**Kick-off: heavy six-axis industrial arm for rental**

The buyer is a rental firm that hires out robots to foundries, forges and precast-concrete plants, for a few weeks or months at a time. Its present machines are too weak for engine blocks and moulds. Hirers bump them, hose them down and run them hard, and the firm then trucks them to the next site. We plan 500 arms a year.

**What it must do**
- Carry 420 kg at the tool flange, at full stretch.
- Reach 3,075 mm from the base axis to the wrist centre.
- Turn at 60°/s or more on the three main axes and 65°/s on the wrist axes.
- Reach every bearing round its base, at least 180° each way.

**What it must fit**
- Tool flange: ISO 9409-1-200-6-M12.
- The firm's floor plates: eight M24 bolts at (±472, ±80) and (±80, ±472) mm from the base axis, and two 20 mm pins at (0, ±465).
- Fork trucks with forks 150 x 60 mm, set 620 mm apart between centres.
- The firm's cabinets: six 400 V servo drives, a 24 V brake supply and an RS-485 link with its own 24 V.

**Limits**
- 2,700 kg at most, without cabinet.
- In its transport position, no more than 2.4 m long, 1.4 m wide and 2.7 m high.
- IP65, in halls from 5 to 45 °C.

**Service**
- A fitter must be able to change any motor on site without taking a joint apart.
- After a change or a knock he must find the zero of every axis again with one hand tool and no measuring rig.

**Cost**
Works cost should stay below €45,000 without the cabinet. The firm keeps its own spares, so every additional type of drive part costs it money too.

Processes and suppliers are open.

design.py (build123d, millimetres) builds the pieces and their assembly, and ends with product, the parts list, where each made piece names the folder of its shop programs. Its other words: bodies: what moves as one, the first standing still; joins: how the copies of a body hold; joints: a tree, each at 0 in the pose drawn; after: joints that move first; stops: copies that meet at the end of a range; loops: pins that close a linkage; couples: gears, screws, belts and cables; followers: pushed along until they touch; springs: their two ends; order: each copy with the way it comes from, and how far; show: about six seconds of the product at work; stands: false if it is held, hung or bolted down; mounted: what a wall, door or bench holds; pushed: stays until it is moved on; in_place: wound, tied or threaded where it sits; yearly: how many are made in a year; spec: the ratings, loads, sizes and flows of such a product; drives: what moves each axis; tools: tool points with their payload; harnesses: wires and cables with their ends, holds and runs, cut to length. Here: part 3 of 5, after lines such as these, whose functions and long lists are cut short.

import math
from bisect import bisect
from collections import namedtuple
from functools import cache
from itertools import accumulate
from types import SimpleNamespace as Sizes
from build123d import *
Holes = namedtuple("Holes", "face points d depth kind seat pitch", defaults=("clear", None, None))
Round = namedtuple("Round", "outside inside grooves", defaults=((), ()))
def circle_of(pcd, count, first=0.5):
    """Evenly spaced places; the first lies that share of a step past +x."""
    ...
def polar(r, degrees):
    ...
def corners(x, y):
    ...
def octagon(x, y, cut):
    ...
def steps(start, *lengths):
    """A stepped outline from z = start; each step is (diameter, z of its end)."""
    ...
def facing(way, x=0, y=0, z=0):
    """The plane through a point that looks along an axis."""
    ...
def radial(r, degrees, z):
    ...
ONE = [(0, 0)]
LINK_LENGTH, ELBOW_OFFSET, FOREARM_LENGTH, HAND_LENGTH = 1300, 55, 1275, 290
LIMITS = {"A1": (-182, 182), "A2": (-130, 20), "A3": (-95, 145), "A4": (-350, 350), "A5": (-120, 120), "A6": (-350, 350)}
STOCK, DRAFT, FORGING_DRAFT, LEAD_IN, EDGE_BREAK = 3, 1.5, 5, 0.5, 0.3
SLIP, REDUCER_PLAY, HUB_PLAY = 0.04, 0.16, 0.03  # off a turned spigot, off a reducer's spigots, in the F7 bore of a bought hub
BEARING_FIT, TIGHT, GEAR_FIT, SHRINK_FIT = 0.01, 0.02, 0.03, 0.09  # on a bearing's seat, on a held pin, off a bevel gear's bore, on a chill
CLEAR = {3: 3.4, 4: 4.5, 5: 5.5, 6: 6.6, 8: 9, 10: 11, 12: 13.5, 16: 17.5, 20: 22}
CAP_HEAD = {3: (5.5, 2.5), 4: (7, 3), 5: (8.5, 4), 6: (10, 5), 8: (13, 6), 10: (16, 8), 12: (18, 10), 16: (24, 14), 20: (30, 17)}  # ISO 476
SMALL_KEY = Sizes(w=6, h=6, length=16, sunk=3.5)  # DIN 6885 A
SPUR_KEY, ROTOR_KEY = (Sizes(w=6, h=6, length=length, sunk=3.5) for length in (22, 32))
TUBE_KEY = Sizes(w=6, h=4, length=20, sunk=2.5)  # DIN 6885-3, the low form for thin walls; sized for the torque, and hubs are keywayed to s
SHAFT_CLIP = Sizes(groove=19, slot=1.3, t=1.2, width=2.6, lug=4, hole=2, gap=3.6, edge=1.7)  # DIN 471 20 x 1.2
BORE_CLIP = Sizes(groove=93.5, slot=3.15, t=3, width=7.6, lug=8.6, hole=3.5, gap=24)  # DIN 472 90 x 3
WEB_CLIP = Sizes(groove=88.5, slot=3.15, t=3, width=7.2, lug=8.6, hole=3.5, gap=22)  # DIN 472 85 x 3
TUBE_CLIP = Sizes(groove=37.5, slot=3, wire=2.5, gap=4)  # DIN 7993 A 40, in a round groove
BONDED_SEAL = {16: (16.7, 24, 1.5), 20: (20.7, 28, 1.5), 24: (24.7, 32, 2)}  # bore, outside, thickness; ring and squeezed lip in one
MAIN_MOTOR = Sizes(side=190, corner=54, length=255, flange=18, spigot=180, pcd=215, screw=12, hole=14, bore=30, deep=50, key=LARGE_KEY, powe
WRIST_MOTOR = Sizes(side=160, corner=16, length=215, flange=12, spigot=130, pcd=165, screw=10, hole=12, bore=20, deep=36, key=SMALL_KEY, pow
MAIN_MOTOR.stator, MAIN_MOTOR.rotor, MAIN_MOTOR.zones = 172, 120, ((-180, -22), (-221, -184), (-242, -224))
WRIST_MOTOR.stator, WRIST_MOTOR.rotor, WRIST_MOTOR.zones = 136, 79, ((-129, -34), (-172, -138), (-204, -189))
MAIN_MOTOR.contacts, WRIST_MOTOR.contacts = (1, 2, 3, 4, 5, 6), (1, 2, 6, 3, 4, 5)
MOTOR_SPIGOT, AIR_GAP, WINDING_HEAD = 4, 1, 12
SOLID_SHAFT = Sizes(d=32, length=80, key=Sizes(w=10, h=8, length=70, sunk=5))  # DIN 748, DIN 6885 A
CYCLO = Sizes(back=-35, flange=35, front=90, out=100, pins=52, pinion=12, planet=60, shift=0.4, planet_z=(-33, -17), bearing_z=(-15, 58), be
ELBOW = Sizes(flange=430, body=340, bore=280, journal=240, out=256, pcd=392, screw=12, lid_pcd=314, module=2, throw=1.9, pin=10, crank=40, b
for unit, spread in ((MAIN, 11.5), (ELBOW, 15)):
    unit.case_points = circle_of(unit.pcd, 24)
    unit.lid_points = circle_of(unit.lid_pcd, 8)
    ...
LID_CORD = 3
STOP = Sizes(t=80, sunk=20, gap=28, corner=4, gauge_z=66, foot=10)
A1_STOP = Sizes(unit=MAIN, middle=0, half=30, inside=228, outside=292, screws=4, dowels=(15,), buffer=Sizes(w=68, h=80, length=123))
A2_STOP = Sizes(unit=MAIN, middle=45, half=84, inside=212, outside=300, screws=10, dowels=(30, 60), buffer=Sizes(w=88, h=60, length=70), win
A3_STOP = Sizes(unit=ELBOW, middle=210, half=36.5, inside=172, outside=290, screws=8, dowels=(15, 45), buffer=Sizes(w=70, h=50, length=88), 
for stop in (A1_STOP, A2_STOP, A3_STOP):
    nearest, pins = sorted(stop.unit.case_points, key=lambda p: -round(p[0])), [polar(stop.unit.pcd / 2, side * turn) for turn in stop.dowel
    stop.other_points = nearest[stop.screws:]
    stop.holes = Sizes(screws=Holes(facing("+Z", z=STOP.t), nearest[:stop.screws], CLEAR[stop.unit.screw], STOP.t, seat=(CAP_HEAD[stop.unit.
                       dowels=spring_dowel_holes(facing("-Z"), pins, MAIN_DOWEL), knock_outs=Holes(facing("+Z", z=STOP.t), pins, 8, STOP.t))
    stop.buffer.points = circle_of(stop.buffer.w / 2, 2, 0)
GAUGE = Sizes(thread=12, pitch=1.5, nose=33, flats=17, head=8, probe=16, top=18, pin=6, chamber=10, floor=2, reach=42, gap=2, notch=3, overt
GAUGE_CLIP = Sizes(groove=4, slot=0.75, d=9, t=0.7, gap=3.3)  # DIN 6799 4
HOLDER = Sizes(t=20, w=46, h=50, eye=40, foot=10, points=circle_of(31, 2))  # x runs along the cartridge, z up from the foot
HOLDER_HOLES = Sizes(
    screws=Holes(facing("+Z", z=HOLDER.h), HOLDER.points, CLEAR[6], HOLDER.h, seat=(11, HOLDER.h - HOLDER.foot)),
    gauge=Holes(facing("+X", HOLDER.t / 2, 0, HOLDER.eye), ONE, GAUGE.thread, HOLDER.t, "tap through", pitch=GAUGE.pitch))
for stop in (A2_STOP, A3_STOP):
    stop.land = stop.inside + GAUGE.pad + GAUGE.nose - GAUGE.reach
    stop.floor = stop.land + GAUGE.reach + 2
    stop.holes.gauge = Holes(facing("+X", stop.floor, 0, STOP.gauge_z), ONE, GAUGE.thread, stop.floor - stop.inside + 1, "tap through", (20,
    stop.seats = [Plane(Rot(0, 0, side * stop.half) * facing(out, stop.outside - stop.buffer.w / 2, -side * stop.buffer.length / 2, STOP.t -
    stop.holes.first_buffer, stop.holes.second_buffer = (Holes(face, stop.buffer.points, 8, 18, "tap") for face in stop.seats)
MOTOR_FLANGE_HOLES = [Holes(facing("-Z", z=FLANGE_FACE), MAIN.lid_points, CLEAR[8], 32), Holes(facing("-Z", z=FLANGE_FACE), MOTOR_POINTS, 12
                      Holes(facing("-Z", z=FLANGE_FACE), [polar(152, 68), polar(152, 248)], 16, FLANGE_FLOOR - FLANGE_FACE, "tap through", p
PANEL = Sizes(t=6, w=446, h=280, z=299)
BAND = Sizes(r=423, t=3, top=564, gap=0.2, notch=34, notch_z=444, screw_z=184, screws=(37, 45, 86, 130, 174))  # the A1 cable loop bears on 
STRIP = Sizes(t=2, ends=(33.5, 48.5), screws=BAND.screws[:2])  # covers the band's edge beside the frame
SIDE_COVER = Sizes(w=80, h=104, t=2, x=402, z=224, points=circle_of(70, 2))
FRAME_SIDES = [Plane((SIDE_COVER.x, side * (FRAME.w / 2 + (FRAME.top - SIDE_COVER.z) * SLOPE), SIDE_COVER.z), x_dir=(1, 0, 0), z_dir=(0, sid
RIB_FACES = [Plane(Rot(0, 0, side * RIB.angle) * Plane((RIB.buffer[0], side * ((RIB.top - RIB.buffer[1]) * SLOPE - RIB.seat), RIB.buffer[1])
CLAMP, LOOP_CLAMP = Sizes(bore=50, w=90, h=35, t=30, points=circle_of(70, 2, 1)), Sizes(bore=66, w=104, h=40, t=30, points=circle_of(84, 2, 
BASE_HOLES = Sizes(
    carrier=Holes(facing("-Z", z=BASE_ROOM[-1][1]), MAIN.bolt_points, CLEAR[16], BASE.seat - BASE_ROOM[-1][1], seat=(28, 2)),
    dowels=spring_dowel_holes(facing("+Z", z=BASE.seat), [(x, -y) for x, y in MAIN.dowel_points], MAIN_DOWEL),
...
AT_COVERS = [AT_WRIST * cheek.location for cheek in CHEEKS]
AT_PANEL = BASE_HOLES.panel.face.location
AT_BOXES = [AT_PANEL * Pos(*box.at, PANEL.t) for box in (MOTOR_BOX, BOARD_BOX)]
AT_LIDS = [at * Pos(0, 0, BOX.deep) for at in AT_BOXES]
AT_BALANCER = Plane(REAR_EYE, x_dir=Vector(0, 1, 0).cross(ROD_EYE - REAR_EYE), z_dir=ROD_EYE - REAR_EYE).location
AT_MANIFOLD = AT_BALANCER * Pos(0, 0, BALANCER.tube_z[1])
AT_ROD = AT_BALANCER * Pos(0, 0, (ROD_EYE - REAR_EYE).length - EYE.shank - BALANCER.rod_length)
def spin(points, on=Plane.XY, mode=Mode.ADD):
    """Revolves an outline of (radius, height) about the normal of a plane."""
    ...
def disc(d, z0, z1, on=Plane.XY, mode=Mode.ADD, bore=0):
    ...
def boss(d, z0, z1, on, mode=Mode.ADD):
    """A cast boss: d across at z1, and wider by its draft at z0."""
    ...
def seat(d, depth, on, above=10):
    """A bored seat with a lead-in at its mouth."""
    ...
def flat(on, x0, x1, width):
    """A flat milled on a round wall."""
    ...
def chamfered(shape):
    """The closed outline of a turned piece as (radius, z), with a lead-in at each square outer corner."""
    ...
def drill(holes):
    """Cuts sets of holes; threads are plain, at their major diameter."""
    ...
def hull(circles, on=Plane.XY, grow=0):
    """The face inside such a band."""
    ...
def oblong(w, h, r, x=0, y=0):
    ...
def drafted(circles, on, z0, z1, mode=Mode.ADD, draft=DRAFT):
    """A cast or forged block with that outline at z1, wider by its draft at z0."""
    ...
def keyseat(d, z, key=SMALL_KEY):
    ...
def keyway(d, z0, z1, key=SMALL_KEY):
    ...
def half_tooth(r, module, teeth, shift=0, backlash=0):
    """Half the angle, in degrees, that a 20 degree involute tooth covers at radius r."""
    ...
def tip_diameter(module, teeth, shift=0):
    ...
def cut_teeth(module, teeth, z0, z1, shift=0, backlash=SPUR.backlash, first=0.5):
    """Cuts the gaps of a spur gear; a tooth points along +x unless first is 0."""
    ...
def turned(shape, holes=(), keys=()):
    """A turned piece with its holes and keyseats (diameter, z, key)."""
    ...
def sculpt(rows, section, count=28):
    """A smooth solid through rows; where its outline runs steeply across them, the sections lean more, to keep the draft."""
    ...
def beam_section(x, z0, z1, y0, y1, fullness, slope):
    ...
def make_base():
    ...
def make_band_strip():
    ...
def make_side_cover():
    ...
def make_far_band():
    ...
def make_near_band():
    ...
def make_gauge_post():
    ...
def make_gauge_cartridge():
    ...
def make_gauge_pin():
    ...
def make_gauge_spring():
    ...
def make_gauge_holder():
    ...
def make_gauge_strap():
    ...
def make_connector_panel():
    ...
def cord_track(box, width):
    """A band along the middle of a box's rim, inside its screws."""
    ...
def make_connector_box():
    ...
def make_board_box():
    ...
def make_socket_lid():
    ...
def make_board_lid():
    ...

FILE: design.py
def fan(r, half, back=0):
    """A slice of a disc about +x; its two edges are set back square to themselves."""
    with BuildSketch() as wedge:
        Circle(r)
        for side in (1, -1):
            with Locations(Rot(0, 0, side * half) * Pos(0, side * (r - back))):
                Rectangle(3 * r, 2 * r, mode=Mode.SUBTRACT)
    return wedge.sketch


def sector_outline(stop):
    """Two horns for the buffers, with a gap between them for the gauge cartridge."""
    with BuildSketch() as outline:
        add(fan(stop.outside, stop.half, stop.buffer.length / 2))
        if stop.wing:
            add(fan(*stop.wing))
        Circle(stop.inside, mode=Mode.SUBTRACT)
        with Locations((stop.floor, 0)):
            Rectangle(stop.outside, STOP.gap, align=(Align.MIN, Align.CENTER), mode=Mode.SUBTRACT)
        fillet(outline.vertices(), STOP.corner)
    return outline.face()


def dog_outline():
    with BuildSketch() as outline:
        add(fan(A1_STOP.outside, A1_STOP.half))
        Circle(A1_STOP.inside, mode=Mode.SUBTRACT)
        fillet(outline.vertices(), STOP.corner)
    return outline.face()


def stop_plate(outline, holes):
    with BuildPart() as plate:
        extrude(outline, STOP.t, dir=(0, 0, 1))
        drill(holes)
    return plate.part


def make_stop_dog():
    return stop_plate(dog_outline(), A1_STOP.holes)


def make_shoulder_sector():
    return stop_plate(sector_outline(A2_STOP), A2_STOP.holes)


def make_stop_sector():
    return stop_plate(sector_outline(A3_STOP), A3_STOP.holes)


# Balancer

def forged(outline, parting, t, stock=0):
    """A forging that has this outline on both faces, t apart, with stock on each."""
    less = stock * math.tan(math.radians(FORGING_DRAFT))
    with BuildPart() as blank:
        for way in (1, -1):
            drafted([(x, y, r - less) for x, y, r in outline], Plane.XY, parting, parting + way * (t / 2 + stock), draft=FORGING_DRAFT)
    return blank.part


def make_eye():
    with BuildPart() as eye:
        add(forged(EYE_OUTLINE, 0, EYE.t))
        disc(100, 0, 10, EYE_HOLES[0].face, Mode.SUBTRACT)
        seat(EYE_RING[1] - TIGHT, (EYE.t + EYE_RING[2]) / 2, facing("+Z", z=EYE.t / 2))
        disc(BORE_CLIP.groove, EYE_RING[2] / 2, EYE_RING[2] / 2 + BORE_CLIP.slot, mode=Mode.SUBTRACT)
        disc(EYE_BEARING[1] - 6, -EYE.t, 0, mode=Mode.SUBTRACT)
        drill(EYE_HOLES)
    return eye.part


def make_cylinder_cap():
    return turned(CYLINDER_CAP, CYLINDER_CAP_HOLES)


def make_cylinder():
    return turned(CYLINDER, CYLINDER_HOLES)


def manifold_forging(stock=0):
    """Its upper wing is bevelled, to clear the link arm when that lies deep in its buffer."""
    with BuildPart() as blank:
        add(forged(MANIFOLD_OUTLINE, BALANCER.block / 2, BALANCER.block, stock))
        disc(200, 0, 60, Plane((MANIFOLD.end, 0, BALANCER.block - MANIFOLD.relief), z_dir=(1, 0, 1)), Mode.SUBTRACT)
    return blank.part


def make_manifold():
    with BuildPart() as block:
        add(manifold_forging())
        Box(2 * MANIFOLD.end, 200, 200, mode=Mode.INTERSECT)
        disc(MANIFOLD.gallery, 0, MANIFOLD.gallery_deep, mode=Mode.SUBTRACT)
        disc(MANIFOLD.throat, 0, BALANCER.block, mode=Mode.SUBTRACT)
        seat(MANIFOLD.bush, MANIFOLD.bush_deep, MANIFOLD_HOLES.tube.face)
        seat(*BALANCER.pilot, MANIFOLD_HOLES.ports.face)
        disc(MANIFOLD.groove[1], 0, BALANCER.pilot[1] + MANIFOLD.groove[2], mode=Mode.SUBTRACT, bore=MANIFOLD.groove[0])
        drill(MANIFOLD_HOLES)
    return block.part


def make_rod_guide():
    return turned(ROD_GUIDE)


def make_rod_gland():
    return turned(ROD_GLAND, ROD_GLAND_HOLES)


def rod_flats():
    return [radial(ROD.flats / 2, turn, 0) for turn in (0, 180)]


def make_piston_rod():
    with BuildPart() as rod:
        add(turned(PISTON_ROD))
        for face in rod_flats():
            flat(face, *ROD.flats_z, ROD.neck)
    return rod.part


def make_piston():
    return turned(PISTON, PISTON_HOLES)


def make_pivot_pin():
    return turned(PIVOT_PIN, PIVOT_PIN_HOLES)


def make_crank_pin():
    return turned(CRANK_PIN, CRANK_PIN_HOLES)


def make_thrust_ring():
    return turned(THRUST_RING)


def make_pin_cap():
    return turned(PIN_CAP)


# Arm

ELBOW_AXIS, FOREARM_AXIS = facing("+Y", z=ELBOW_OFFSET), facing("+X")
ARM_PLUG_SEAT = facing("-Y", ARM.plug_x, -133)


@cache
def arm_skin():
    with BuildPart() as skin:
        add(sculpt(ARM_ROWS, beam_section, 20))
        spin([(0, ARM.front - STOCK), (ARM.nose, ARM.front - STOCK), (ARM.nose, ARM.front + 30), (ARM.nose - 24, ARM.front + 54), (0, ARM.front + 54)], FOREARM_AXIS)
        spin(ELBOW_DRUM, ELBOW_AXIS)
        boss(ARM.plug_d + 20, -25, 0, ARM_PLUG_SEAT)
        for y in ARM_PAD.y:
            drafted(oblong(ARM_PAD.w, 100, 4), facing("+Y", ARM_PAD.x, 0, ARM_PAD.top + STOCK - 50), 0, y)
        for y in (-ARM_LUG.w / 2, ARM_LUG.w / 2):
            drafted(oblong(ARM_LUG.w, 120, 4), facing("+Y", ARM_LUG.x, 0, ARM_LUG.top + STOCK - 60), 0, y)
    return skin.part


@cache
def arm_room():
    wall = ARM.wall
    with BuildPart() as room:
        add(sculpt([(x, z0 + wall + 2, z1 - wall, y0 + wall, y1 - wall, n) for x, z0, z1, y0, y1, n in ARM_ROWS], beam_section, 16))
        for x0, x1 in ((ARM.front, ARM.front + 40), ARM.web, (ARM.rear - 32, ARM.rear + 10)):  # nose flange, bearing web, rear flange
            disc(700, x0, x1, FOREARM_AXIS, Mode.SUBTRACT)
        spin([(0, -38), (ELBOW.flange / 2 - 5, -38), (ELBOW.flange / 2 + 20, -6), (ELBOW.flange / 2 + 20, 30), (0, 30)], ARM_HOLES.case.face, Mode.SUBTRACT)
        disc(ARM.motor_relief + 30, -200, 34 - ARM.seat, ELBOW_AXIS, Mode.SUBTRACT)
        disc(ELBOW.body - 2 * STOCK, 48, 160, ELBOW_AXIS)
        disc(MAIN_MOTOR.spigot - 20, -160, 0, ELBOW_AXIS)
        disc(ARM.nose_bore, ARM.front - 20, ARM.front + 50, FOREARM_AXIS)
        disc(TUBE_BEARING[1] - 8, ARM.web[0] - 5, ARM.web[1] + 5, FOREARM_AXIS)
        extrude(hull(oblong(*ARM.mouth), FOREARM_AXIS.offset(ARM.rear - 34)), 55)
        disc(ARM.plug_d, -50, 10, ARM_PLUG_SEAT)
    return room.part

def make_arm():
    with BuildPart() as arm:
        add(arm_skin())
        add(arm_room(), mode=Mode.SUBTRACT)
        for holes, d in ((ARM_HOLES.nose, 320), (ARM_HOLES.plate, 600), (ARM_HOLES.case, ELBOW.flange + 6), (ARM_HOLES.motor, ARM.motor_relief), (ARM_HOLES.lug, 80)):
            disc(d, 0, 30, holes.face, Mode.SUBTRACT)
        extrude(hull(oblong(ARM_PAD.w + 16, 260, 10), ARM_HOLES.bar.face), 10, mode=Mode.SUBTRACT)
        seat(ELBOW.body, 38, ARM_HOLES.case.face)
        seat(ARM.motor_seat, 6, ARM_HOLES.motor.face)
        seat(236, 8, ARM_HOLES.nose.face)
        seat(TUBE_BEARING[1] - TIGHT, ARM.web[1] - ARM.bearing, FOREARM_AXIS.offset(ARM.web[1]))
        disc(WEB_CLIP.groove, 0, WEB_CLIP.slot, FOREARM_AXIS.offset(ARM.bearing + TUBE_BEARING[2]), Mode.SUBTRACT)
        drill(ARM_HOLES)
    return arm.part


def make_motor_plate():
    with BuildPart() as plate:
        extrude(hull(PLATE_OUTLINE), PLATE_T)
        chamfer(plate.edges().filter_by(Plane.XY), EDGE_BREAK)
        seat(WRIST_MOTOR.spigot, PLATE_T - END_SEAT.top, facing("+Z", z=PLATE_T))
        seat(END_SEAT.d, END_SEAT.top, facing("+Z", z=END_SEAT.top))
        for side in (-1, 1):
            disc(SLIDE.opening, 0, PLATE_T, facing("+Z", 0, side * MOTOR_STEP), Mode.SUBTRACT)
            with Locations((0, side * sum(SLIDE_WAY) / 2, SLIDE_Z)):
                Box(PLATE_END, SLIDE_WAY[1] - SLIDE_WAY[0], SLIDE.t, align=(Align.CENTER, Align.CENTER, Align.MIN), mode=Mode.SUBTRACT)
        extrude(hull(DOWEL_SLOT), PLATE_T, mode=Mode.SUBTRACT)
        drill(PLATE_HOLES)
    return plate.part


def make_motor_slide():
    with BuildPart() as slide:
        extrude(hull(SLIDE_OUTLINE), SLIDE.t)
        extrude([hull(slot) for slot in SLIDE_SLOTS], SLIDE.t, mode=Mode.SUBTRACT)
        seat(WRIST_MOTOR.spigot, SLIDE.t, SLIDE_HOLES.motor.face)
        drill(SLIDE_HOLES)
    return slide.part


def make_cable_bar():
    with BuildPart() as bar:
        with Locations((0, CABLE_BAR.y[0], 0)):
            Box(CLAMP.w, CABLE_BAR.y[1] - CABLE_BAR.y[0], CABLE_BAR.t, align=(Align.CENTER, Align.MIN, Align.MIN))
        drill(CABLE_BAR_HOLES)
    return bar.part


def shaft_outline(size):
    """Radius and z along a long shaft, with a stoned lead-in at each end; a front journal ends in the groove of its circlip, a rear one at a shoulder."""
    (z0, z1), (less, long) = size.z, SHAFT_LEAD_IN
    front, rear = (size.journal, END_JOURNAL) if size.journal else (size.d, size.d)
    between = [(front, TUBE_CLIP_Z), (size.d, END_Z)] if size.journal else []
    return [(d / 2, z) for d, z in ((front - less, z0), *steps(z0 + long, *between, (rear, z1 - long)), (rear - less, z1))]


def long_shaft(size):
    with BuildPart() as shaft:
        spin([(size.bore / 2, size.z[0]), *shaft_outline(size), (size.bore / 2, size.z[1])])
        if size.journal:
            with Locations((0, 0, TUBE_CLIP_Z)):
                Torus((TUBE_CLIP.groove + TUBE_CLIP.slot) / 2, TUBE_CLIP.slot / 2, mode=Mode.SUBTRACT)
        for bore in size.seats:
            disc(*bore, mode=Mode.SUBTRACT)
        for z, key in size.keys:
            keyseat(size.d, z, key)
        drill(size.holes)
    return shaft.part


def make_a4_tube():
    return long_shaft(A4_TUBE)


def make_a5_tube():
    return long_shaft(A5_TUBE)


def make_a6_shaft():
    return long_shaft(A6_SHAFT)


def make_inner_steady():
    return turned(INNER_STEADY)


def make_extension():
    return turned(EXTENSION, EXTENSION_HOLES)


# Wrist

def make_wrist_housing():
    with BuildPart() as housing:
        add(turned(WRIST_HOUSING, WRIST_HOUSING_HOLES))
        spin(HOUSING_RECESS, mode=Mode.SUBTRACT)
    return housing.part


def fork(grow=0):
    with BuildPart() as block:
        loft([hull([(0, 0, r), (x, -z, FORK_CORNER), (x, z, FORK_CORNER)], facing("+Y", y=y), grow) for y, r, x, z in FORK_ROWS])
        mirror(about=Plane.XZ)
    return block.part


@cache
def wrist_skin():
    with BuildPart() as skin:
        add(fork())
        spin([(0, 160), (WRIST.neck - 12, 160), (WRIST.neck, 255), (WRIST.neck, WRIST.rear + STOCK), (0, WRIST.rear + STOCK)], FOREARM_AXIS)
        drafted(oblong(24, HOLDER.w + 6, 3, WRIST.rear + STOCK - 13), facing("+Y"), WRIST.gap + 10, WRIST_HOLES.a4_holder.face.origin.Y + HOLDER.t / 2)
    return skin.part


def fork_gap(grow=0):
    """The room that the hand sweeps between the cheeks."""
    flank = 180 - LIMITS["A5"][1]
    nose = (WRIST.swing + grow) / math.sin(math.radians(flank))
    x, z = polar(220, flank)
    with BuildPart() as gap:
        with BuildSketch(Plane.XZ) as outline:
            Polygon((nose, 0), (nose + x, z), (-190, z), (-190, -z), (nose + x, -z), align=None)
            fillet(outline.vertices().sort_by_distance((nose, 0, 0))[0], 50 - grow)
        extrude(amount=WRIST.gap + grow, both=True)
    return gap.part


def wrist_rooms():
    """The cored oil chambers of the bevel gears and of both cheeks with the raw bores between them, and the gap of the fork."""
    with BuildPart() as room:
        add(fork(-WRIST.wall - 3))
        Box(2 * (WRIST.plate - WRIST.wall), 2 * (WRIST.gap + 6), 400, mode=Mode.INTERSECT)
        for holes in (WRIST_HOLES.near_cartridge, WRIST_HOLES.far_cartridge):
            disc(SLEEVE.d + 24, -56, 0, holes.face, Mode.SUBTRACT)
        disc(2 * WRIST.room, 264, WRIST.plate + STOCK, FOREARM_AXIS)
        add(fork_gap(WRIST.wall), mode=Mode.SUBTRACT)
        disc(A4.body - 2 * STOCK, WRIST.plate + STOCK, WRIST.rear + 20, FOREARM_AXIS)
        disc(SLEEVE.d - 2 * STOCK, -WRIST.floor - STOCK, WRIST.floor + STOCK, facing("+Y", WRIST.apex))
        for cheek, wall in zip(CHEEKS, WRIST.cheek_walls):
            add(fork(-wall) & Solid.make_cylinder(400, WRIST.face - WRIST.rim - WRIST.floor - STOCK, cheek.offset(WRIST.floor + STOCK - WRIST.face)))
            extrude(hull(GEAR_POCKET, cheek.offset(STOCK), -STOCK), -WRIST.rim - 2 * STOCK)
        extrude(hull(oblong(HOLDER.t, HOLDER.w, 4), WRIST_HOLES.a5_holder.face), -WRIST.pad, mode=Mode.SUBTRACT)  # a pad keeps the screws of the gauge holder out of the oil
    with BuildPart() as gap:
        add(fork_gap())
        disc(A5.body - 2 * STOCK, 0, WRIST.floor + STOCK, facing("-Y"))
        disc(TILT_SEAL[1] - 2 * STOCK, 0, WRIST.floor + STOCK, facing("+Y"))
    return [room.part, gap.part]


def make_wrist_body():
    with BuildPart() as body:
        add(wrist_skin())
        add(wrist_rooms(), mode=Mode.SUBTRACT)
        disc(400, 0, 10, WRIST_HOLES.case.face, Mode.SUBTRACT)
        flat(WRIST_HOLES.a5_holder.face, -HOLDER.t / 2, 40, 100)
        seat(A4.body, WRIST.rear - WRIST.plate, WRIST_HOLES.case.face)
        for cheek, holes in zip(CHEEKS, (WRIST_HOLES.near_cartridge, WRIST_HOLES.far_cartridge)):
            disc(700, 0, 10, cheek, Mode.SUBTRACT)
            extrude(hull(GEAR_POCKET, cheek), WRIST.floor - WRIST.face, mode=Mode.SUBTRACT)
            seat(SLEEVE.d, 56, holes.face)
        seat(A5.body, WRIST.floor - WRIST.gap, WRIST_HOLES.tilt.face)
        seat(TILT_BEARING[1] - 2 * TIGHT, TILT_BEARING[2] + WRIST.floor - TILT_Y, facing("+Y", y=WRIST.floor))
        disc(TILT_SEAL[1], 0, WRIST.floor, facing("+Y"), Mode.SUBTRACT)
        drill(WRIST_HOLES)
    return body.part


def cover_casting():
    with BuildPart() as cover:
        drafted(COVER_OUTLINE, Plane.XY, -STOCK, COVER.t)
        floor = COVER.high - COVER.dish_deep
        spin([(0, COVER.t), (COVER.boss[0] / 2, COVER.t), (COVER.boss[1] / 2, COVER.high), (COVER.dish[0] / 2, COVER.high), (COVER.dish[1] / 2, floor), (0, floor)])
    return cover.part


def make_wrist_cover():
    with BuildPart() as cover:
        add(cover_casting())
        disc(700, -10, 0, mode=Mode.SUBTRACT)
        with BuildSketch():
            add(hull(GEAR_POCKET, grow=COVER_GROOVE.land + COVER_GROOVE.w))
            add(hull(GEAR_POCKET, grow=COVER_GROOVE.land), mode=Mode.SUBTRACT)
        extrude(amount=COVER_GROOVE.deep, mode=Mode.SUBTRACT)
        drill(COVER_HOLES)
    return cover.part


def hand_skin():
    with BuildPart() as skin:
        with BuildSketch(Plane.XZ):
            Circle(HAND.r)
            Rectangle(2 * HAND.r, HAND.face + STOCK, align=(Align.CENTER, Align.MIN))
            split(bisect_by=Plane.YZ)
        revolve(axis=Axis.Z)
        for way in ("-Y", "+Y"):
            spin([(0, 0), (HAND.boss[0], 0), (HAND.boss[1], HAND.side + STOCK), (0, HAND.side + STOCK)], facing(way))
        boss(NOTCH_PAD.w, -10, STOCK, HAND_HOLES.notch.face)
    return skin.part


def hand_room():
    with BuildPart() as room:
        with BuildSketch(Plane.XZ):
            Circle(HAND.room)
            Rectangle(2 * HAND.room, HAND.web, align=(Align.CENTER, Align.MIN))
            split(bisect_by=Plane.YZ)
        revolve(axis=Axis.Z)
        Box(300, 2 * HAND.room_y, 300, mode=Mode.INTERSECT)
        disc(SLEEVE.d - 2 * STOCK, 0, HAND.face)
        disc(A6.body - 2 * STOCK, WRIST.floor + STOCK, HAND.face + 20)
        disc(SLEEVE.d - 2 * STOCK, 0, HAND.side + 10, facing("+Y"))
    return room.part


def make_tilting_housing():
    with BuildPart() as housing:
        add(hand_skin())
        add(hand_room(), mode=Mode.SUBTRACT)
        near = facing("-Y", y=-HAND.side)
        for face in (HAND_HOLES.case.face, HAND_HOLES.trunnion.face, near):
            disc(240, 0, 10, face, Mode.SUBTRACT)
        seat(A6.body, HAND.face - WRIST.floor, HAND_HOLES.case.face)
        seat(SLEEVE.d, 25, HAND_HOLES.cartridge.face)
        seat(SLEEVE.d, 38, HAND_HOLES.trunnion.face)
        seat(A5.out_d, 5, near)
        flat(HAND_HOLES.strap.face, *STRAP.z, 60)
        disc(NOTCH_PAD.w + 10, 0, 10, HAND_HOLES.notch.face, Mode.SUBTRACT)
        drill(HAND_HOLES)
    return housing.part


def bevel_cone(size):
    """The pitch cone's length, and the plane square to it at the heel; that plane's x points at the tips of the teeth."""
    length = BEVEL.module * size.teeth / math.sqrt(2)
    return length, Plane(Vector(1, 0, 1) * (length / math.sqrt(2)), x_dir=(1, 0, -1), z_dir=(1, 0, 1))


def bevel_blank(size):
    length, heel = bevel_cone(size)
    toe = 1 - size.face / length
    tip, back = heel.from_local_coords((BEVEL.tip, 0)), heel.from_local_coords((-8, 0))
    dish = tip.X * toe - (size.z[0] - tip.Z * toe)
    return Round([(2 * tip.X * toe, tip.Z * toe), (2 * tip.X, tip.Z), (2 * back.X, back.Z), (size.hub, back.Z), (size.hub, size.z[1])],
                 [(2 * tip.X * toe - 1, tip.Z * toe), (2 * dish - 1, size.z[0]), *steps(size.z[0], *size.nose, (size.bore, size.z[1]))])


def bevel_gap(size):
    """Flank, round root and flank of one gap at the heel, after the equivalent spur gear."""
    length, heel = bevel_cone(size)
    teeth = size.teeth * math.sqrt(2)
    radii = [length - BEVEL.flank + (BEVEL.flank + BEVEL.tip + 1) * k / 6 for k in range(7)]
    flank = [polar(r, 180 / teeth - half_tooth(r, BEVEL.module, teeth, 0, BEVEL.backlash)) for r in radii]
    left, right = ([heel.from_local_coords((x - length, side * y)) for x, y in flank] for side in (1, -1))
    root = heel.from_local_coords((flank[0][0] - length - 0.88 * flank[0][1], 0))
    return [Edge.make_spline(left[::-1]), Edge.make_three_point_arc(left[0], root, right[0]), Edge.make_spline(right)]


def bevel_gear(size):
    """A straight mitre gear. Its gaps lie a quarter pitch off the keyway, so that two like gears mesh."""
    edges = bevel_gap(size)
    outline = Wire([*edges, Edge.make_line(edges[2] @ 1, edges[0] @ 0)])
    ends = [outline.transform_geometry(Matrix([[f, 0, 0, 0], [0, f, 0, 0], [0, 0, f, 0], [0, 0, 0, 1]])) for f in (0.95 - size.face / bevel_cone(size)[0], 1.05)]
    gap = Solid.make_loft(ends, ruled=True)
    with BuildPart() as gear:
        spin(chamfered(bevel_blank(size)))
        add([gap.rotate(Axis.Z, 360 * (k + 0.25) / size.teeth) for k in range(size.teeth)], mode=Mode.SUBTRACT)
        keyway(size.bore, *size.z, size.key)
    return gear.part


def make_small_bevel_gear():
    return bevel_gear(SMALL_BEVEL)


def make_large_bevel_gear():
    return bevel_gear(LARGE_BEVEL)


SPUR_BLANK = Round(steps(SLEEVE.z[1], (26.5, SLEEVE.z[1] + 1), (36, SPUR.z[0]), (tip_diameter(SPUR.module, SPUR.teeth), SPUR.z[1])), steps(SLEEVE.z[1], (20, SPUR.z[1])))
IDLER_BLANK = Round(steps(SPUR.z[0], (tip_diameter(SPUR.module, SPUR.idler), SPUR.z[1])), steps(SPUR.z[0], (IDLER_BEARING[1] - TIGHT, SPUR.z[0] + IDLER_BEARING[2]), (41, SPUR.z[1])))
CROSS_SHAFT_KEYS, TILT_SHAFT_KEYS = ([first, (20, SPUR_KEY_Z, SPUR_KEY)] for first in ((20, SMALL_BEVEL_KEY_Z, SMALL_KEY), (40, LARGE_BEVEL_KEY_Z, TUBE_KEY)))


def make_spur_gear():
    with BuildPart() as gear:
        spin(chamfered(SPUR_BLANK))
        cut_teeth(SPUR.module, SPUR.teeth, SPUR.z[0] - 1, SPUR.z[1] + 1)
        keyway(20, SLEEVE.z[1], SPUR.z[1])
    return gear.part


def make_idler_gear():
    with BuildPart() as gear:
        spin(chamfered(IDLER_BLANK))
        cut_teeth(SPUR.module, SPUR.idler, SPUR.z[0] - 1, SPUR.z[1] + 1)
    return gear.part


def make_idler_pin():
    return turned(IDLER_PIN, IDLER_PIN_HOLES)


def gear_shaft(shape, keys):
    return turned(shape._replace(grooves=[*shape.grooves, SEAL_TRACK]), keys=keys)


def make_cross_shaft():
    return gear_shaft(CROSS_SHAFT, CROSS_SHAFT_KEYS)


def make_tilt_shaft():
    return gear_shaft(TILT_SHAFT, TILT_SHAFT_KEYS)


def make_cartridge():
    return turned(CARTRIDGE, CARTRIDGE_HOLES)


def make_trunnion():
    return turned(TRUNNION, TRUNNION_HOLES)


def make_bearing_plate():
    return turned(BEARING_PLATE, BEARING_PLATE_HOLES)


def make_bearing_retainer():
    with BuildPart() as retainer:
        extrude(hull(RETAINER.outline), RETAINER.t)
        disc(RETAINER.bore, 0, RETAINER.t, mode=Mode.SUBTRACT)
        drill([Holes(facing("+Z", z=RETAINER.t), RETAINER.points, CLEAR[5], RETAINER.t)])
    return retainer.part


def make_tool_flange():
    return turned(TOOL_FLANGE, TOOL_FLANGE_HOLES)


# Bought parts

def ring(bore, d, width):
    """A bush with its lead-ins, or a flat washer."""
    if width > 3:
        return turned(Round(steps(0, (d, width)), steps(0, (bore, width))))
    with BuildPart() as washer:
        disc(d, 0, width, bore=bore)
    return washer.part


@cache
def screw(d, length, button=False):
    """An ISO 4762 cap screw or ISO 7380 button head; the shank points down from the face that bears."""
    (head, key), high = CAP_HEAD[d], 0.55 * d if button else d
    crown = [(0.875 * d, 0), (0.875 * d, 0.1 * d), (0.7 * d, 0.36 * d), (0.42 * d, high)] if button else [(head / 2, 0), (head / 2, 0.9 * d), (0.44 * head, d)]
    with BuildPart() as bolt:
        spin([(0, -length), (d / 2 - 0.6, -length), (d / 2, 0.6 - length), (d / 2, 0), *crown, (0, high)])
        with BuildSketch(Plane.XY.offset(high)):
            RegularPolygon((key - button) / 2, 6, major_radius=False)
        extrude(amount=-0.55 * high, mode=Mode.SUBTRACT)
    return bolt.part


@cache
def bearing_ring(size, outer):
    """One ring of a bearing (bore, outside, width), standing on z = 0; the outer ring includes the balls and seals."""
    bore, d, width = size
    parting = bore + 0.318 * (d - bore)
    return ring(parting + 0.2, d, width) if outer else ring(bore, parting, width)


def taper_ring(u, outer):
    """One ring of a reducer's taper roller bearing, with the wide end of the race at z = 0; the outer ring includes the rollers."""
    w, middle = CYCLO.bearing_w, (u.journal + u.bore) / 4 + 0.1 * outer
    rise, back = (w / 2 - 3) * math.tan(math.radians(CYCLO.contact)), (u.bore if outer else u.journal) / 2
    with BuildPart() as race:
        spin([(back, 0), (middle + rise, 0), (middle + rise, 3), (middle - rise, w - 3), (middle - rise, w), (back, w)])
    return race.part


def dowel(size):
    return turned(Round(steps(-size[1] / 2, (size[0] + BEARING_FIT, size[1] / 2))))


def buffer(b):
    """An elastomer block on a steel foot, screwed on through two wells."""
    with BuildPart() as block:
        extrude(hull(oblong(b.w, b.h, 5)), b.length)
        drill([Holes(facing("+Z", z=b.length), b.points, CLEAR[8], b.length, seat=(15, b.length - STOP.foot))])
    return block.part


def make_gauge_clip():
    c = GAUGE_CLIP
    with BuildPart() as clip:
        with BuildSketch():
            Circle(c.d / 2)
            Circle(c.groove / 2, mode=Mode.SUBTRACT)
            Rectangle(c.d, c.gap, align=(Align.MIN, Align.CENTER), mode=Mode.SUBTRACT)
        extrude(amount=c.t)
    return clip.part


def make_gauge_cap():
    with BuildPart() as cap:
        spin(chamfered(Round(steps(GAUGE.head, (GAUGE.probe + 3, GAUGE.top + 3)))))
        disc(GAUGE.probe, GAUGE.head, GAUGE.top + 1, mode=Mode.SUBTRACT)
    return cap.part


def lip_seal(bore, d, width):
    with BuildPart() as seal:
        spin([(bore / 2 + 1.5, 0), (d / 2 - 0.5, 0), (d / 2, 0.5), (d / 2, width), (d / 2 - 1.5, width), (d / 2 - 1.5, 2), (bore / 2 + 3, 2), (bore / 2 + 2.5, width - 1), (bore / 2, width - 1), (bore / 2, width - 2.5)])
    return seal.part


def o_ring(bore, d, high):
    """A seal as it is before it is squeezed, from z = 0."""
    with BuildPart() as cord:
        with BuildSketch(Plane.XZ):
            with Locations(((bore + d) / 4, high / 2)):
                RectangleRounded((d - bore) / 2, high, 0.49 * min((d - bore) / 2, high))
        revolve(axis=Axis.Z)
    return cord.part


def make_cover_o_ring():
    g = COVER_GROOVE
    with BuildPart() as cord:
        extrude(hull(GEAR_POCKET, grow=g.land + g.cord), g.cord)
        extrude(hull(GEAR_POCKET, grow=g.land), g.cord, mode=Mode.SUBTRACT)
        fillet(cord.edges().filter_by(Plane.XY), 0.45 * g.cord)
    return cord.part


def box_cord(box):
    with BuildPart() as cord:
        extrude(cord_track(box, BOX.cord), BOX.cord / 2, both=True)
        fillet(cord.edges().group_by(Axis.Z)[0] + cord.edges().group_by(Axis.Z)[-1], 0.45 * BOX.cord)
    return cord.part


def make_shaft_circlip():
    c = SHAFT_CLIP
    r, across = c.groove / 2, (c.gap + c.lug) / 2
    down = math.sqrt((r + c.lug - c.hole) ** 2 - across ** 2)
    with BuildPart() as clip:
        with BuildSketch() as flat:
            with Locations((0, 0.2 * c.width)):
                Circle(r + 0.8 * c.width)
            with Locations((-across, -0.6 * r), (across, -0.6 * r)):
                Rectangle(c.lug, r + c.lug, align=(Align.CENTER, Align.MAX))
            Circle(r + c.lug, mode=Mode.INTERSECT)
            Circle(r, mode=Mode.SUBTRACT)
            Rectangle(c.gap, r + 2 * c.lug, align=(Align.CENTER, Align.MAX), mode=Mode.SUBTRACT)
            fillet(flat.vertices(), 0.15 * c.width)
            with Locations((-across, -down), (across, -down)):
                Circle(c.hole / 2, mode=Mode.SUBTRACT)
        extrude(amount=c.t)
    return clip.part


def bore_circlip(c):
    r = c.groove / 2
    with BuildPart() as clip:
        with BuildSketch():
            Circle(r)
            Circle(r - c.width, mode=Mode.SUBTRACT)
            with Locations([polar(r - c.lug / 2, side * math.degrees((c.gap + c.lug) / (c.groove - c.lug))) for side in (-1, 1)]):
                Circle(0.48 * c.lug)
                Circle(c.hole / 2, mode=Mode.SUBTRACT)
            Rectangle(c.groove, c.gap, align=(Align.MIN, Align.CENTER), mode=Mode.SUBTRACT)
        extrude(amount=c.t)
    return clip.part


def with_socket(shape, key, deep):
    """A plug or set screw with a hexagon socket in its top."""
    with BuildPart() as plug:
        spin(chamfered(shape))
        with BuildSketch(Plane.XY.offset(shape.outside[-1][1])):
            RegularPolygon(key / 2, 6, major_radius=False)
        extrude(amount=-deep, mode=Mode.SUBTRACT)
    return plug.part


def make_tube_circlip():
    r = (TUBE_CLIP.groove + TUBE_CLIP.wire) / 2
    with BuildPart() as clip:
        with BuildSketch(Plane.XZ):
            with Locations((r, 0)):
                Circle(TUBE_CLIP.wire / 2)
        revolve(axis=Axis.Z, revolution_arc=360 - math.degrees(TUBE_CLIP.gap / r))
    return clip.part


def make_earth_nut():
    with BuildPart() as nut:
        with BuildSketch():
            RegularPolygon(6.5, 6, major_radius=False)
            Circle(4, mode=Mode.SUBTRACT)
        extrude(amount=6.8)
    return nut.part


def make_earth_bar():
    """Cross holes for the wires, each with its clamping screw."""
    e = EARTH_BAR
    with BuildPart() as bar:
        Box(e.length, e.w, e.t, align=(Align.CENTER, Align.CENTER, Align.MIN))
        for x in e.ways:
            disc(7, 0, 4, facing("+Z", x, 0, e.t))
        drill([Holes(facing("+Z", z=e.t), e.points, CLEAR[8], e.t), Holes(facing("+Y", 0, e.w / 2, e.t / 2), [(x, 0) for x in e.ways], e.way, e.w)])
    return bar.part


def parallel_key(key):
    with BuildPart() as bar:
        with BuildSketch(Plane((-key.sunk, 0, 0), x_dir=(0, 0, 1), z_dir=(1, 0, 0))):
            SlotOverall(key.length, key.w)
        extrude(amount=key.h)
    return bar.part


def motor_case(m):
    """Housing and end shields with their bearings, and the sockets for power and resolver; those of the wrist motors are angled."""
    stator, brake, resolver = m.zones
    half, points = m.side / 2, circle_of(m.pcd, 4)
    with BuildPart() as case:
        for z0, z1, less, cut in ((-m.flange, 0, 0, 10), (-0.62 * m.length, -m.flange, 2, m.corner), (-0.63 * m.length, -0.62 * m.length, 4, m.corner), (-0.9 * m.length, -0.63 * m.length, 0, m.corner + 2), (-m.length, -0.9 * m.length, 7, m.corner)):
            with BuildSketch(Plane.XY.offset(z0)):
                Polygon(*octagon(half - less, half - less, cut), align=None)
            extrude(amount=z1 - z0)
        spin([(0, 0), (m.spigot / 2 - SLIP / 2, 0), (m.spigot / 2 - SLIP / 2, MOTOR_SPIGOT - 1), (m.spigot / 2 - 1, MOTOR_SPIGOT), (0, MOTOR_SPIGOT)])
        spin([(0, -m.length), (24, -m.length), (21, -m.length - 14), (0, -m.length - 14)])  # cap over the shaft's hand drive
        add([screw(5, 2).moved(flipped(Pos(x, y), -m.length)) for x, y in circle_of(m.side - 44, 4, 0)])  # screws of the end cover
        for x, y in corners(half, half - 44) * (m is WRIST_MOTOR):  # the screws of both end shields lie in flutes along the sides
            for z in (-m.flange - 6, -0.66 * m.length):
                disc(22, 0, 45, facing("-Z", 0.95 * x, y, z), Mode.SUBTRACT)
                add(screw(6, 2).moved(flipped(Pos(0.9 * x, y), z)))
        drill([Holes(facing("-Z", z=-m.length), points, m.hole, m.length, seat=(2.8 * m.screw, m.length - m.flange))])
        for y, d in ((-m.socket_y, m.power), (m.socket_y, m.signal)):
            if m is MAIN_MOTOR:
                disc(d, half - 3, m.socket_x, facing("+X", 0, y, m.socket_z))
            else:
                disc(d + 3, half - 3, m.socket_x + 14, facing("+X", 0, y, m.socket_z - 26))
                disc(d, -26, 0, facing("+Z", m.socket_x, y, m.socket_z))
        spin([(0, MOTOR_SPIGOT), *((d / 2, z) for d, z in steps(MOTOR_SPIGOT, (m.bore + 15.1, stator[1] + 8), (m.stator, brake[0]), (m.bore + 0.1, resolver[1]), (m.bore + 32, resolver[0]))), (0, resolver[0])], mode=Mode.SUBTRACT)
    return case.part

def motor_rotor(m, shaft=None):
    stator, brake, resolver = m.zones
    with BuildPart() as rotor:
        spin(chamfered(Round(steps(resolver[0] + 1, (m.bore, brake[0] + 0.05), (m.bore + 8, stator[0] + WINDING_HEAD), (m.rotor, stator[1] - WINDING_HEAD), (m.bore + 22, stator[1] + 7.95), (m.bore + 15, MOTOR_SPIGOT)))))
        if shaft:
            spin(chamfered(Round(steps(0, (shaft.d, shaft.length)))))
            add(Pos(shaft.d / 2, 0, (MOTOR_SPIGOT + shaft.length) / 2) * parallel_key(shaft.key))
        else:
            seat(m.bore + HUB_PLAY, m.deep, facing("+Z", z=MOTOR_SPIGOT))
            keyway(m.bore, MOTOR_SPIGOT - m.deep, MOTOR_SPIGOT, m.key)
    return rotor.part


def motor_insert(m, which):
    """The wound stator, the spring brake or the resolver of a motor."""
    d, bore = ((m.stator, m.rotor + 2 * AIR_GAP), (m.stator - 20, m.bore + 9), (m.bore + 32, m.bore + 1))[which]
    with BuildPart() as insert:
        disc(d, *m.zones[which], bore=bore)
    return insert.part


def reducer_case(u):
    """The case with its ring of pins; that of the elbow has two oil plugs."""
    with BuildPart() as case:
        spin(chamfered(Round(steps(CYCLO.back, (u.body - REDUCER_PLAY, 0), (u.flange, CYCLO.flange), (u.body, CYCLO.front)), steps(CYCLO.back, (u.bore, CYCLO.front)))))
        with BuildSketch(Plane.XY.offset(CYCLO.bearing_z[0] + CYCLO.bearing_w)):
            with PolarLocations(u.bore / 2, CYCLO.pins):
                Circle(u.pin / 2)
        extrude(amount=CYCLO.bearing_z[1] - CYCLO.bearing_z[0] - CYCLO.bearing_w)
        disc(u.bore + 14, CYCLO.back, CYCLO.back + 0.8 * LID_CORD, mode=Mode.SUBTRACT, bore=u.bore + 6)
        for angle in (120, 300) * (u is ELBOW):
            disc(14, -2, 3, radial(u.body / 2, angle, CYCLO.flange + 11))
        drill(u.case_holes)
    return case.part


def carrier_posts(u, z, grow=0):
    """The three posts that join the carrier's halves through the discs."""
    return [hull([(*u.bolt_points[4 * k + i], 10.5) for i in range(4)], Plane.XY.offset(z), grow) for k in range(3)]


def reducer_carrier(u):
    (rear, front), w = CYCLO.bearing_z, CYCLO.bearing_w
    with BuildPart() as carrier:
        disc(u.journal, rear, rear + w, bore=u.crank)
        disc(u.journal + 12, rear - 1, rear, bore=u.journal - 4)
        spin(chamfered(Round(steps(front, (u.journal, front + w), (u.out - REDUCER_PLAY, CYCLO.out)))))
        extrude(carrier_posts(u, rear + w), front - rear - w)
        drill([Holes(facing("-Z", z=rear), u.cranks, u.crank + 0.1, front + w - rear), *u.carrier_holes])
    return carrier.part


def reducer_crank(u):
    """A crankshaft with its planet gear and its four roller bearings."""
    with BuildPart() as crank:
        disc(tip_diameter(u.module, CYCLO.planet, -CYCLO.shift), *CYCLO.planet_z)
        cut_teeth(u.module, CYCLO.planet, *CYCLO.planet_z, -CYCLO.shift, first=0)
        disc(u.crank, CYCLO.planet_z[1], CYCLO.bearing_z[1] + CYCLO.bearing_w - 0.1)
        for z, way in zip(CYCLO.disc_z, (1, -1)):
            disc(1.3 * u.crank, z, z + CYCLO.disc_w, facing("+Z", way * u.throw))
    return crank.part


def cycloid_disc(u, which):
    """A disc with one lobe fewer than there are pins; the second runs half a turn behind the first."""
    r, e, n, z = u.bore / 2, u.throw * (1, -1)[which], CYCLO.pins, CYCLO.disc_z[which]

    def lobe(a):
        path, normal = Vector(polar(r, a)) - Vector(polar(e, n * a)), Vector(polar(r, a)) - Vector(polar(e * n, n * a))
        return path - normal.normalized() * (u.pin / 2 + 0.2) + Vector(0, 0, z)
    rim = Wire([Edge.make_spline([lobe(360 * (k + i / 12) / (n - 1)) for i in range(13)]) for k in range(n - 1)])
    with BuildPart() as wheel:
        extrude(Face(rim), CYCLO.disc_w, dir=(0, 0, 1))
        extrude(carrier_posts(u, z, u.throw + 0.6), CYCLO.disc_w, mode=Mode.SUBTRACT)
        drill([Holes(facing("+Z", z=z + CYCLO.disc_w), u.cranks + ONE, 1.3 * u.crank + 0.1, CYCLO.disc_w)])
    return wheel.part


def wrist_reducer_case(u):
    """The carrier of a wrist reducer lies between the two shoulders of its case, on the unit's own bearings."""
    bore = steps(u.back, (PLATE_HUB[0] + 2 if u is A4 else u.out_d + 0.1, u.back + 8), (u.out_d + 16.1, u.front - 8), (u.out_d + 0.1, u.front))
    return turned(Round(steps(u.back, (u.body - REDUCER_PLAY, 0), (u.flange, u.t), (u.body - REDUCER_PLAY, u.front)), bore), u.case_holes)


def wrist_reducer_carrier(u, hub):
    outside = steps(u.back, (u.out_d - SLIP, u.back + 8.05), (u.out_d + 16, u.front - 8.05), (u.out_d - SLIP, u.front), (u.out_d - REDUCER_PLAY, u.out))[2 * (u is A4):]
    return turned(Round(outside, steps(outside[0][1], (hub + 0.1, 9.95), (hub + 20.1, 30.05), (hub + 0.1, u.out))), u.carrier_holes)


def make_a4_input():
    floor = A4_TUBE.z[0] - WRIST.rear - 1  # the tube is plugged in, and slides as the arm warms
    with BuildPart() as sleeve:
        spin(chamfered(Round(steps(0.5, (72, 10), (92, 30), (72, A4.out - 5)), steps(0.5, (A4_TUBE.bore, floor), (round(A4_TUBE.d) + SLIP, A4.out - 5)))))
        keyway(A4_TUBE.d, floor, A4.out, TUBE_KEY)
    return sleeve.part


def make_a5_input():
    face = WRIST.floor + A5.t
    outside = steps(face - SPUR.z[1] - CLIP_END, (20 - TIGHT, face - SLEEVE.z[1]), (36, 10), (56, 30), (36, A5.out - 5))
    return turned(Round(outside, grooves=[(SHAFT_CLIP.groove, face - SPUR_GROOVE[2], face - SPUR_GROOVE[1])]), keys=[(20, face - SPUR_KEY_Z, SPUR_KEY)])


def make_a6_input():
    with BuildPart() as sleeve:
        spin(chamfered(Round(steps(SLEEVE.z[1] - HAND.face, (26.5, A6.back), (36, 10), (56, 30), (36, A6.out - 5)))))
        seat(20 + HUB_PLAY, 28, facing("-Z", z=SLEEVE.z[1] - HAND.face))
        keyway(20, SLEEVE.z[1] - HAND.face, 10)
    return sleeve.part


def pulley_holes(bore):
    """The set screw of a motor's pulley is in its hub, that of a tube's between two teeth."""
    d, z = (PULLEY.hub, -PULLEY.hub_length / 2) if bore == SOLID_SHAFT.d else (PULLEY.d, PULLEY.w / 2)
    return [Holes(radial(d / 2, 90, z), ONE, PULLEY.screw[0], (d - bore) / 2 + 0.5, "tap through")]


def pulley(bore, key, hub=0, flanged=True):
    with BuildPart() as wheel:
        with BuildSketch(Plane.XY.offset(PULLEY.cheek)):
            Circle(PULLEY.d / 2)
            with PolarLocations(PULLEY.d / 2 - 0.8, PULLEY.teeth):
                Circle(PULLEY.groove / 2, mode=Mode.SUBTRACT)
        extrude(amount=PULLEY.w - 2 * PULLEY.cheek)
        for z in (0, PULLEY.w - PULLEY.cheek):
            disc(PULLEY.rim if flanged else PULLEY.hub, z, z + PULLEY.cheek)
        if hub:
            disc(PULLEY.hub, -hub, 0)
        disc(bore + HUB_PLAY, -hub, PULLEY.w, mode=Mode.SUBTRACT)
        keyway(bore, -hub, PULLEY.w, key)
        drill(pulley_holes(bore))
    return wheel.part


def make_toothed_belt():
    # Its back alone, without the teeth
    with BuildPart() as belt:
        with BuildSketch():
            SlotCenterToCenter(MOTOR_STEP, PULLEY.d + 2 * PULLEY.back, rotation=90)
            SlotCenterToCenter(MOTOR_STEP, PULLEY.d, rotation=90, mode=Mode.SUBTRACT)
        extrude(amount=PULLEY.belt / 2, both=True)
    return belt.part


def accumulator(length):
    """A bladder vessel: its port is screwed in at z = 0, and the gas valve's cap is at the far end."""
    r, z0 = ACCUMULATOR.d / 2, -ACCUMULATOR.neck_length
    with BuildPart() as vessel:
        spin(chamfered(Round(steps(z0 - length - 8, (36, z0 - 30), (ACCUMULATOR.neck, 0), (24, PORT_STUD)))))
        for wall, mode in ((0, Mode.ADD), (9, Mode.SUBTRACT)):
            with BuildSketch(Plane.XZ):
                with Locations((0, z0 - length / 2)):
                    RectangleRounded(2 * (r - wall), length - 2 * wall, 0.76 * r - wall)
                split(bisect_by=Plane.YZ)
            revolve(axis=Axis.Z, mode=mode)
        drill([Holes(facing("+Z", z=PORT_STUD), circle_of(11, 4), 5, PORT_STUD + 20 - z0)])  # oil ways round the stem of the poppet valve
    return vessel.part


def hex_fitting(thread, length, flats, high, *top):
    """A threaded fitting that seals on z = 0, with round steps above its hexagon."""
    with BuildPart() as fitting:
        spin(chamfered(Round(steps(-length, (thread, high), *top))))
        with BuildSketch():
            RegularPolygon(flats / 2, 6, major_radius=False)
        extrude(amount=high)
    return fitting.part


def cable_gland(g):
    """Body, dome nut and the seal as it is tightened on its cable."""
    with BuildPart() as gland:
        add(hex_fitting(g.thread, PANEL.t, g.flats, 0.64 * g.high, (g.flats - 1, g.high)))
        disc(2 * g.flats, 0.24 * g.high, 0.3 * g.high, mode=Mode.SUBTRACT, bore=g.thread)
        disc(g.cable, -PANEL.t, g.high, mode=Mode.SUBTRACT)
    return gland.part


def hole_plug(d):
    return turned(Round([(d - 2, -10), *steps(-7, (d, 0), (d + 8, 2)), (d, 4)], [(d - 6, -10), (d - 6, 0), (0, 0), (0, 4)]))


def clamp_half(size):
    """Half a block clamp; the conduit runs along y, one half's height above z = 0."""
    with BuildPart() as half:
        extrude(hull(oblong(size.w, size.t, 4)), size.h)
        disc(size.bore, -size.t, size.t, facing("+Y", z=size.h), Mode.SUBTRACT)
        drill([Holes(facing("-Z"), size.points, CLEAR[6], size.h)])
    return half.part


def make_motor_socket():
    s = MOTOR_SOCKET
    with BuildPart() as socket:
        extrude(hull(oblong(s.w, s.h, 4)), s.flange)
        extrude(hull(oblong(s.w, s.cut_h + 6, 5)), s.high)
        extrude(hull(oblong(s.cut_w - 1, s.cut_h - 1, 2)), -s.insert)
        extrude(hull(oblong(s.w - 6, s.cut_h, 3), Plane.XY.offset(10)), s.high, mode=Mode.SUBTRACT)
        with BuildSketch(Plane.XY.offset(10)):
            with GridLocations(s.across, s.along, 2, 9):
                Circle(3)
        extrude(amount=12)
        with Locations((s.w / 2 + 3, 0, s.high - 6)):  # locking lever
            Box(7, s.cut_h - 8, 20)
        drill([Holes(facing("+Z", z=s.flange), s.points, CLEAR[4], s.flange)])
    return socket.part


def make_data_socket():
    s = DATA_SOCKET
    with BuildPart() as socket:
        extrude(hull(oblong(s.flange, s.flange, 4)), 4)
        spin(chamfered(Round(steps(-s.tail, (s.tail, 0), (s.d, s.high)))))
        disc(s.d - 5, 14, s.high, mode=Mode.SUBTRACT)
        drill([Holes(facing("+Z", z=4), s.points, CLEAR[4], 4)])
    return socket.part


def make_standoff():
    with BuildPart() as post:
        add(hex_fitting(3, BOX.lid, 5.5, BOARD.stand))
        disc(3, 2, BOARD.stand, mode=Mode.SUBTRACT)
    return post.part


def heads(at, holes, above=0):
    """Where the screws of a set of holes bear."""
    return [at * holes.face.location * Pos(x, y, above - (holes.seat or (0, 0))[1]) for x, y in holes.points]


def up(at, z):
    return at * Pos(0, 0, z)


def flipped(at, z):
    return up(at, z) * Rot(180, 0, 0)


AT_MAIN = [AT_A1, AT_A2]
AT_EYES = [AT_BALANCER * TO_FAR * Rot(0, 0, -90), up(AT_ROD, BALANCER.rod_length + EYE.shank) * TO_FAR * Rot(0, 0, 90)]
AT_SPUR_GEARS = [AT_TILT_SHAFT, AT_WRIST * TO_NEAR, *AT_CROSS_SHAFTS[:2]]
AT_SHAFT_BEARINGS = [up(at, z) for at in (AT_TILT_SHAFT, *AT_CROSS_SHAFTS) for z in (SLEEVE.z[0], SLEEVE.z[1] - SHAFT_BEARING[2])]
AT_SLEEVE_SEALS = [place for at in (AT_TILT_SHAFT, *AT_CROSS_SHAFTS[:2]) for place in (flipped(at, SLEEVE.seals[0]), up(at, SLEEVE.seals[1]))]
AT_MAIN_BEARINGS = [place for at in (*AT_MAIN, AT_A3) for place in (up(at, CYCLO.bearing_z[0]), flipped(at, CYCLO.bearing_z[1] + CYCLO.bearing_w))]
AT_PULLEYS = [*((up(at, ARM.rear + SLIDE_Z + SLIDE.t - x - PULLEY.w), SOLID_SHAFT.d) for at, x in zip(AT_WRIST_MOTORS, BELT_X)), *((up(AT_TUBES, FOREARM_LENGTH + x), tube.d) for x, tube in zip(BELT_X, (A4_TUBE, A5_TUBE)))]
STOPS = (A1_STOP, A2_STOP, A3_STOP)
AT_DOG, AT_SHOULDER_SECTOR, AT_SECTOR = AT_STOPS = [up(at, CYCLO.flange) * Rot(0, 0, stop.middle) for at, stop in zip((*AT_MAIN, AT_A3), STOPS)]
AT_BUFFERS = [[face.location for face in RIB_FACES], *([at * face.location for face in stop.seats] for at, stop in zip(AT_STOPS[1:], STOPS[1:]))]
AT_HOLDERS = [COLUMN_HOLES.holder.face.location, AT_WRIST * WRIST_HOLES.a4_holder.face.location, AT_WRIST * WRIST_HOLES.a5_holder.face.location]
AT_STRAP = AT_HAND * HAND_HOLES.strap.face.location
AT_GAUGES = [heads(at, holes)[0] for at, holes in ((AT_HOLDERS[0], HOLDER_HOLES.gauge), (AT_SHOULDER_SECTOR, A2_STOP.holes.gauge), (AT_SECTOR, A3_STOP.holes.gauge),
                                                   (AT_HOLDERS[1], HOLDER_HOLES.gauge), (AT_HOLDERS[2], HOLDER_HOLES.gauge), (AT_STRAP, STRAP_HOLES.gauge))]
AT_PLUGS = [p for places, holes in ((AT_MAIN, MOTOR_FLANGE_HOLES[2]), (AT_COVERS, COVER_HOLES.plug)) for at in places for p in heads(at, holes)]
AT_PORTS = [AT_MANIFOLD * Pos(x, y, -BONDED_SEAL[24][2]) for x, y in MANIFOLD_HOLES.ports.points]
AT_FITTINGS = [at for holes in (MANIFOLD_HOLES.top, MANIFOLD_HOLES.bottom, MANIFOLD_HOLES.front) for at in heads(AT_MANIFOLD, holes)]
AT_EARTHS, AT_EARTH_BAR, AT_LID_EARTH = heads(AT_PANEL, PANEL_HOLES.earth), AT_PANEL * Pos(*EARTH_BAR.at, PANEL.t), heads(AT_LIDS[0], LID_EARTH)[0]
AT_GLANDS = [at for gland in GLANDS for at in heads(AT_PANEL, gland.holes)]
AT_MOTOR_SCREWS = [p for at, holes in ((AT_SLIDES[0], SLIDE_HOLES), (AT_SLIDES[1], SLIDE_HOLES), (AT_PLATE, PLATE_HOLES)) for p in heads(at, holes.motor, WRIST_MOTOR.flange)]
AT_PLATE_SCREWS = [AT_PLATE * Pos(x, y, PLATE_T if abs(y) < SLIDE_WAY[0] else SLIDE_Z + SLIDE.t) for x, y in PLATE_POINTS]
KEYED = [(at, [(size.d, *key) for key in size.keys]) for at, size in ((AT_TUBES, A4_TUBE), (AT_TUBES, A5_TUBE), (AT_SHAFTS, A6_SHAFT))]
KEYED += [(AT_TILT_SHAFT, TILT_SHAFT_KEYS), *((at, CROSS_SHAFT_KEYS) for at in AT_CROSS_SHAFTS), (AT_SPUR_GEARS[1], CROSS_SHAFT_KEYS[1:])]


def copies(piece, places):
    return [at * piece for at in places]


def keys_of(size):
    return copies(parallel_key(size), [at * Pos(round(d) / 2, 0, z) for at, keys in KEYED for d, z, key in keys if key is size])


if __name__ == "__main__":
    assembly = Compound(children=[
        Location() * make_base(),  # Base-1
        Location() * make_near_band(),  # Near band-1
        Location() * make_far_band(),  # Far band-1
        *copies(make_band_strip(), [Location(), Rot(0, 0, -sum(STRIP.ends))]),  # Band strip
        *copies(make_side_cover(), [face.location for face in FRAME_SIDES]),  # Side cover
        *copies(screw(6, 12, True), [heads(Location(), h, BAND.t + STRIP.t * (a in STRIP.screws))[0] for h, a in zip(BAND_TAPS, 2 * BAND.screws)]
                + heads(Location(), BASE_HOLES.near_cover, SIDE_COVER.t) + heads(Location(), BASE_HOLES.far_cover, SIDE_COVER.t)),  # Band screw
        *copies(make_gauge_post(), heads(Location(), BASE_HOLES.post)),  # Gauge post
        *copies(make_gauge_holder(), AT_HOLDERS),  # Gauge holder
        AT_STRAP * make_gauge_strap(),  # Gauge strap-1
        *copies(screw(6, 20), [p for at in AT_HOLDERS for p in heads(at, HOLDER_HOLES.screws)] + heads(AT_STRAP, STRAP_HOLES.screws)),  # Holder screw
        *copies(make_gauge_cartridge(), AT_GAUGES),  # Gauge cartridge
        *copies(make_gauge_pin(), AT_GAUGES),  # Gauge pin
        *copies(make_gauge_spring(), [up(at, GAUGE.floor) for at in AT_GAUGES]),  # Gauge spring
        *copies(make_gauge_clip(), [up(at, -GAUGE.nose - GAUGE_CLIP.t) for at in AT_GAUGES]),  # Gauge clip
        *copies(make_gauge_cap(), AT_GAUGES),  # Gauge cap
        AT_PANEL * make_connector_panel(),  # Connector panel-1
        *copies(screw(6, 16), heads(AT_PANEL, PANEL_HOLES.frame)),  # Panel screw
        AT_BOXES[0] * make_connector_box(),  # Connector box-1
        AT_BOXES[1] * make_board_box(),  # Board box-1
        *copies(box_cord(MOTOR_BOX), [up(AT_BOXES[0], z) for z in (BOX.groove_deep / 2, BOX.deep - BOX.groove_deep / 2)]),  # Connector box seal
        *copies(box_cord(BOARD_BOX), [up(AT_BOXES[1], z) for z in (BOX.groove_deep / 2, BOX.deep - BOX.groove_deep / 2)]),  # Board box seal
        *copies(cable_gland(MAIN_GLAND), AT_GLANDS[:3]),  # Main gland
        *copies(cable_gland(WRIST_GLAND), AT_GLANDS[3:6]),  # Wrist gland
        *copies(cable_gland(SIGNAL_GLAND), AT_GLANDS[6:]),  # Signal gland
        AT_LIDS[0] * make_socket_lid(),  # Socket lid-1
        AT_LIDS[1] * make_board_lid(),  # Board lid-1
        *copies(screw(5, 90), heads(AT_PANEL, PANEL_HOLES.boxes, BOX.deep + BOX.lid)),  # Box screw
        *copies(make_motor_socket(), [AT_LIDS[0] * h.face.location for h in SOCKET_LID_HOLES]),  # Motor socket
        AT_PANEL * PANEL_HOLES.socket.face.location * make_data_socket(),  # Data socket-1
        *copies(screw(4, 8), [at for h in SOCKET_LID_HOLES for at in heads(AT_LIDS[0], h, MOTOR_SOCKET.flange)] + heads(AT_PANEL, PANEL_HOLES.socket, 4)),  # Socket screw
        *copies(screw(8, 25), [flipped(at, -PANEL.t) for at in AT_EARTHS]),  # Earth screw
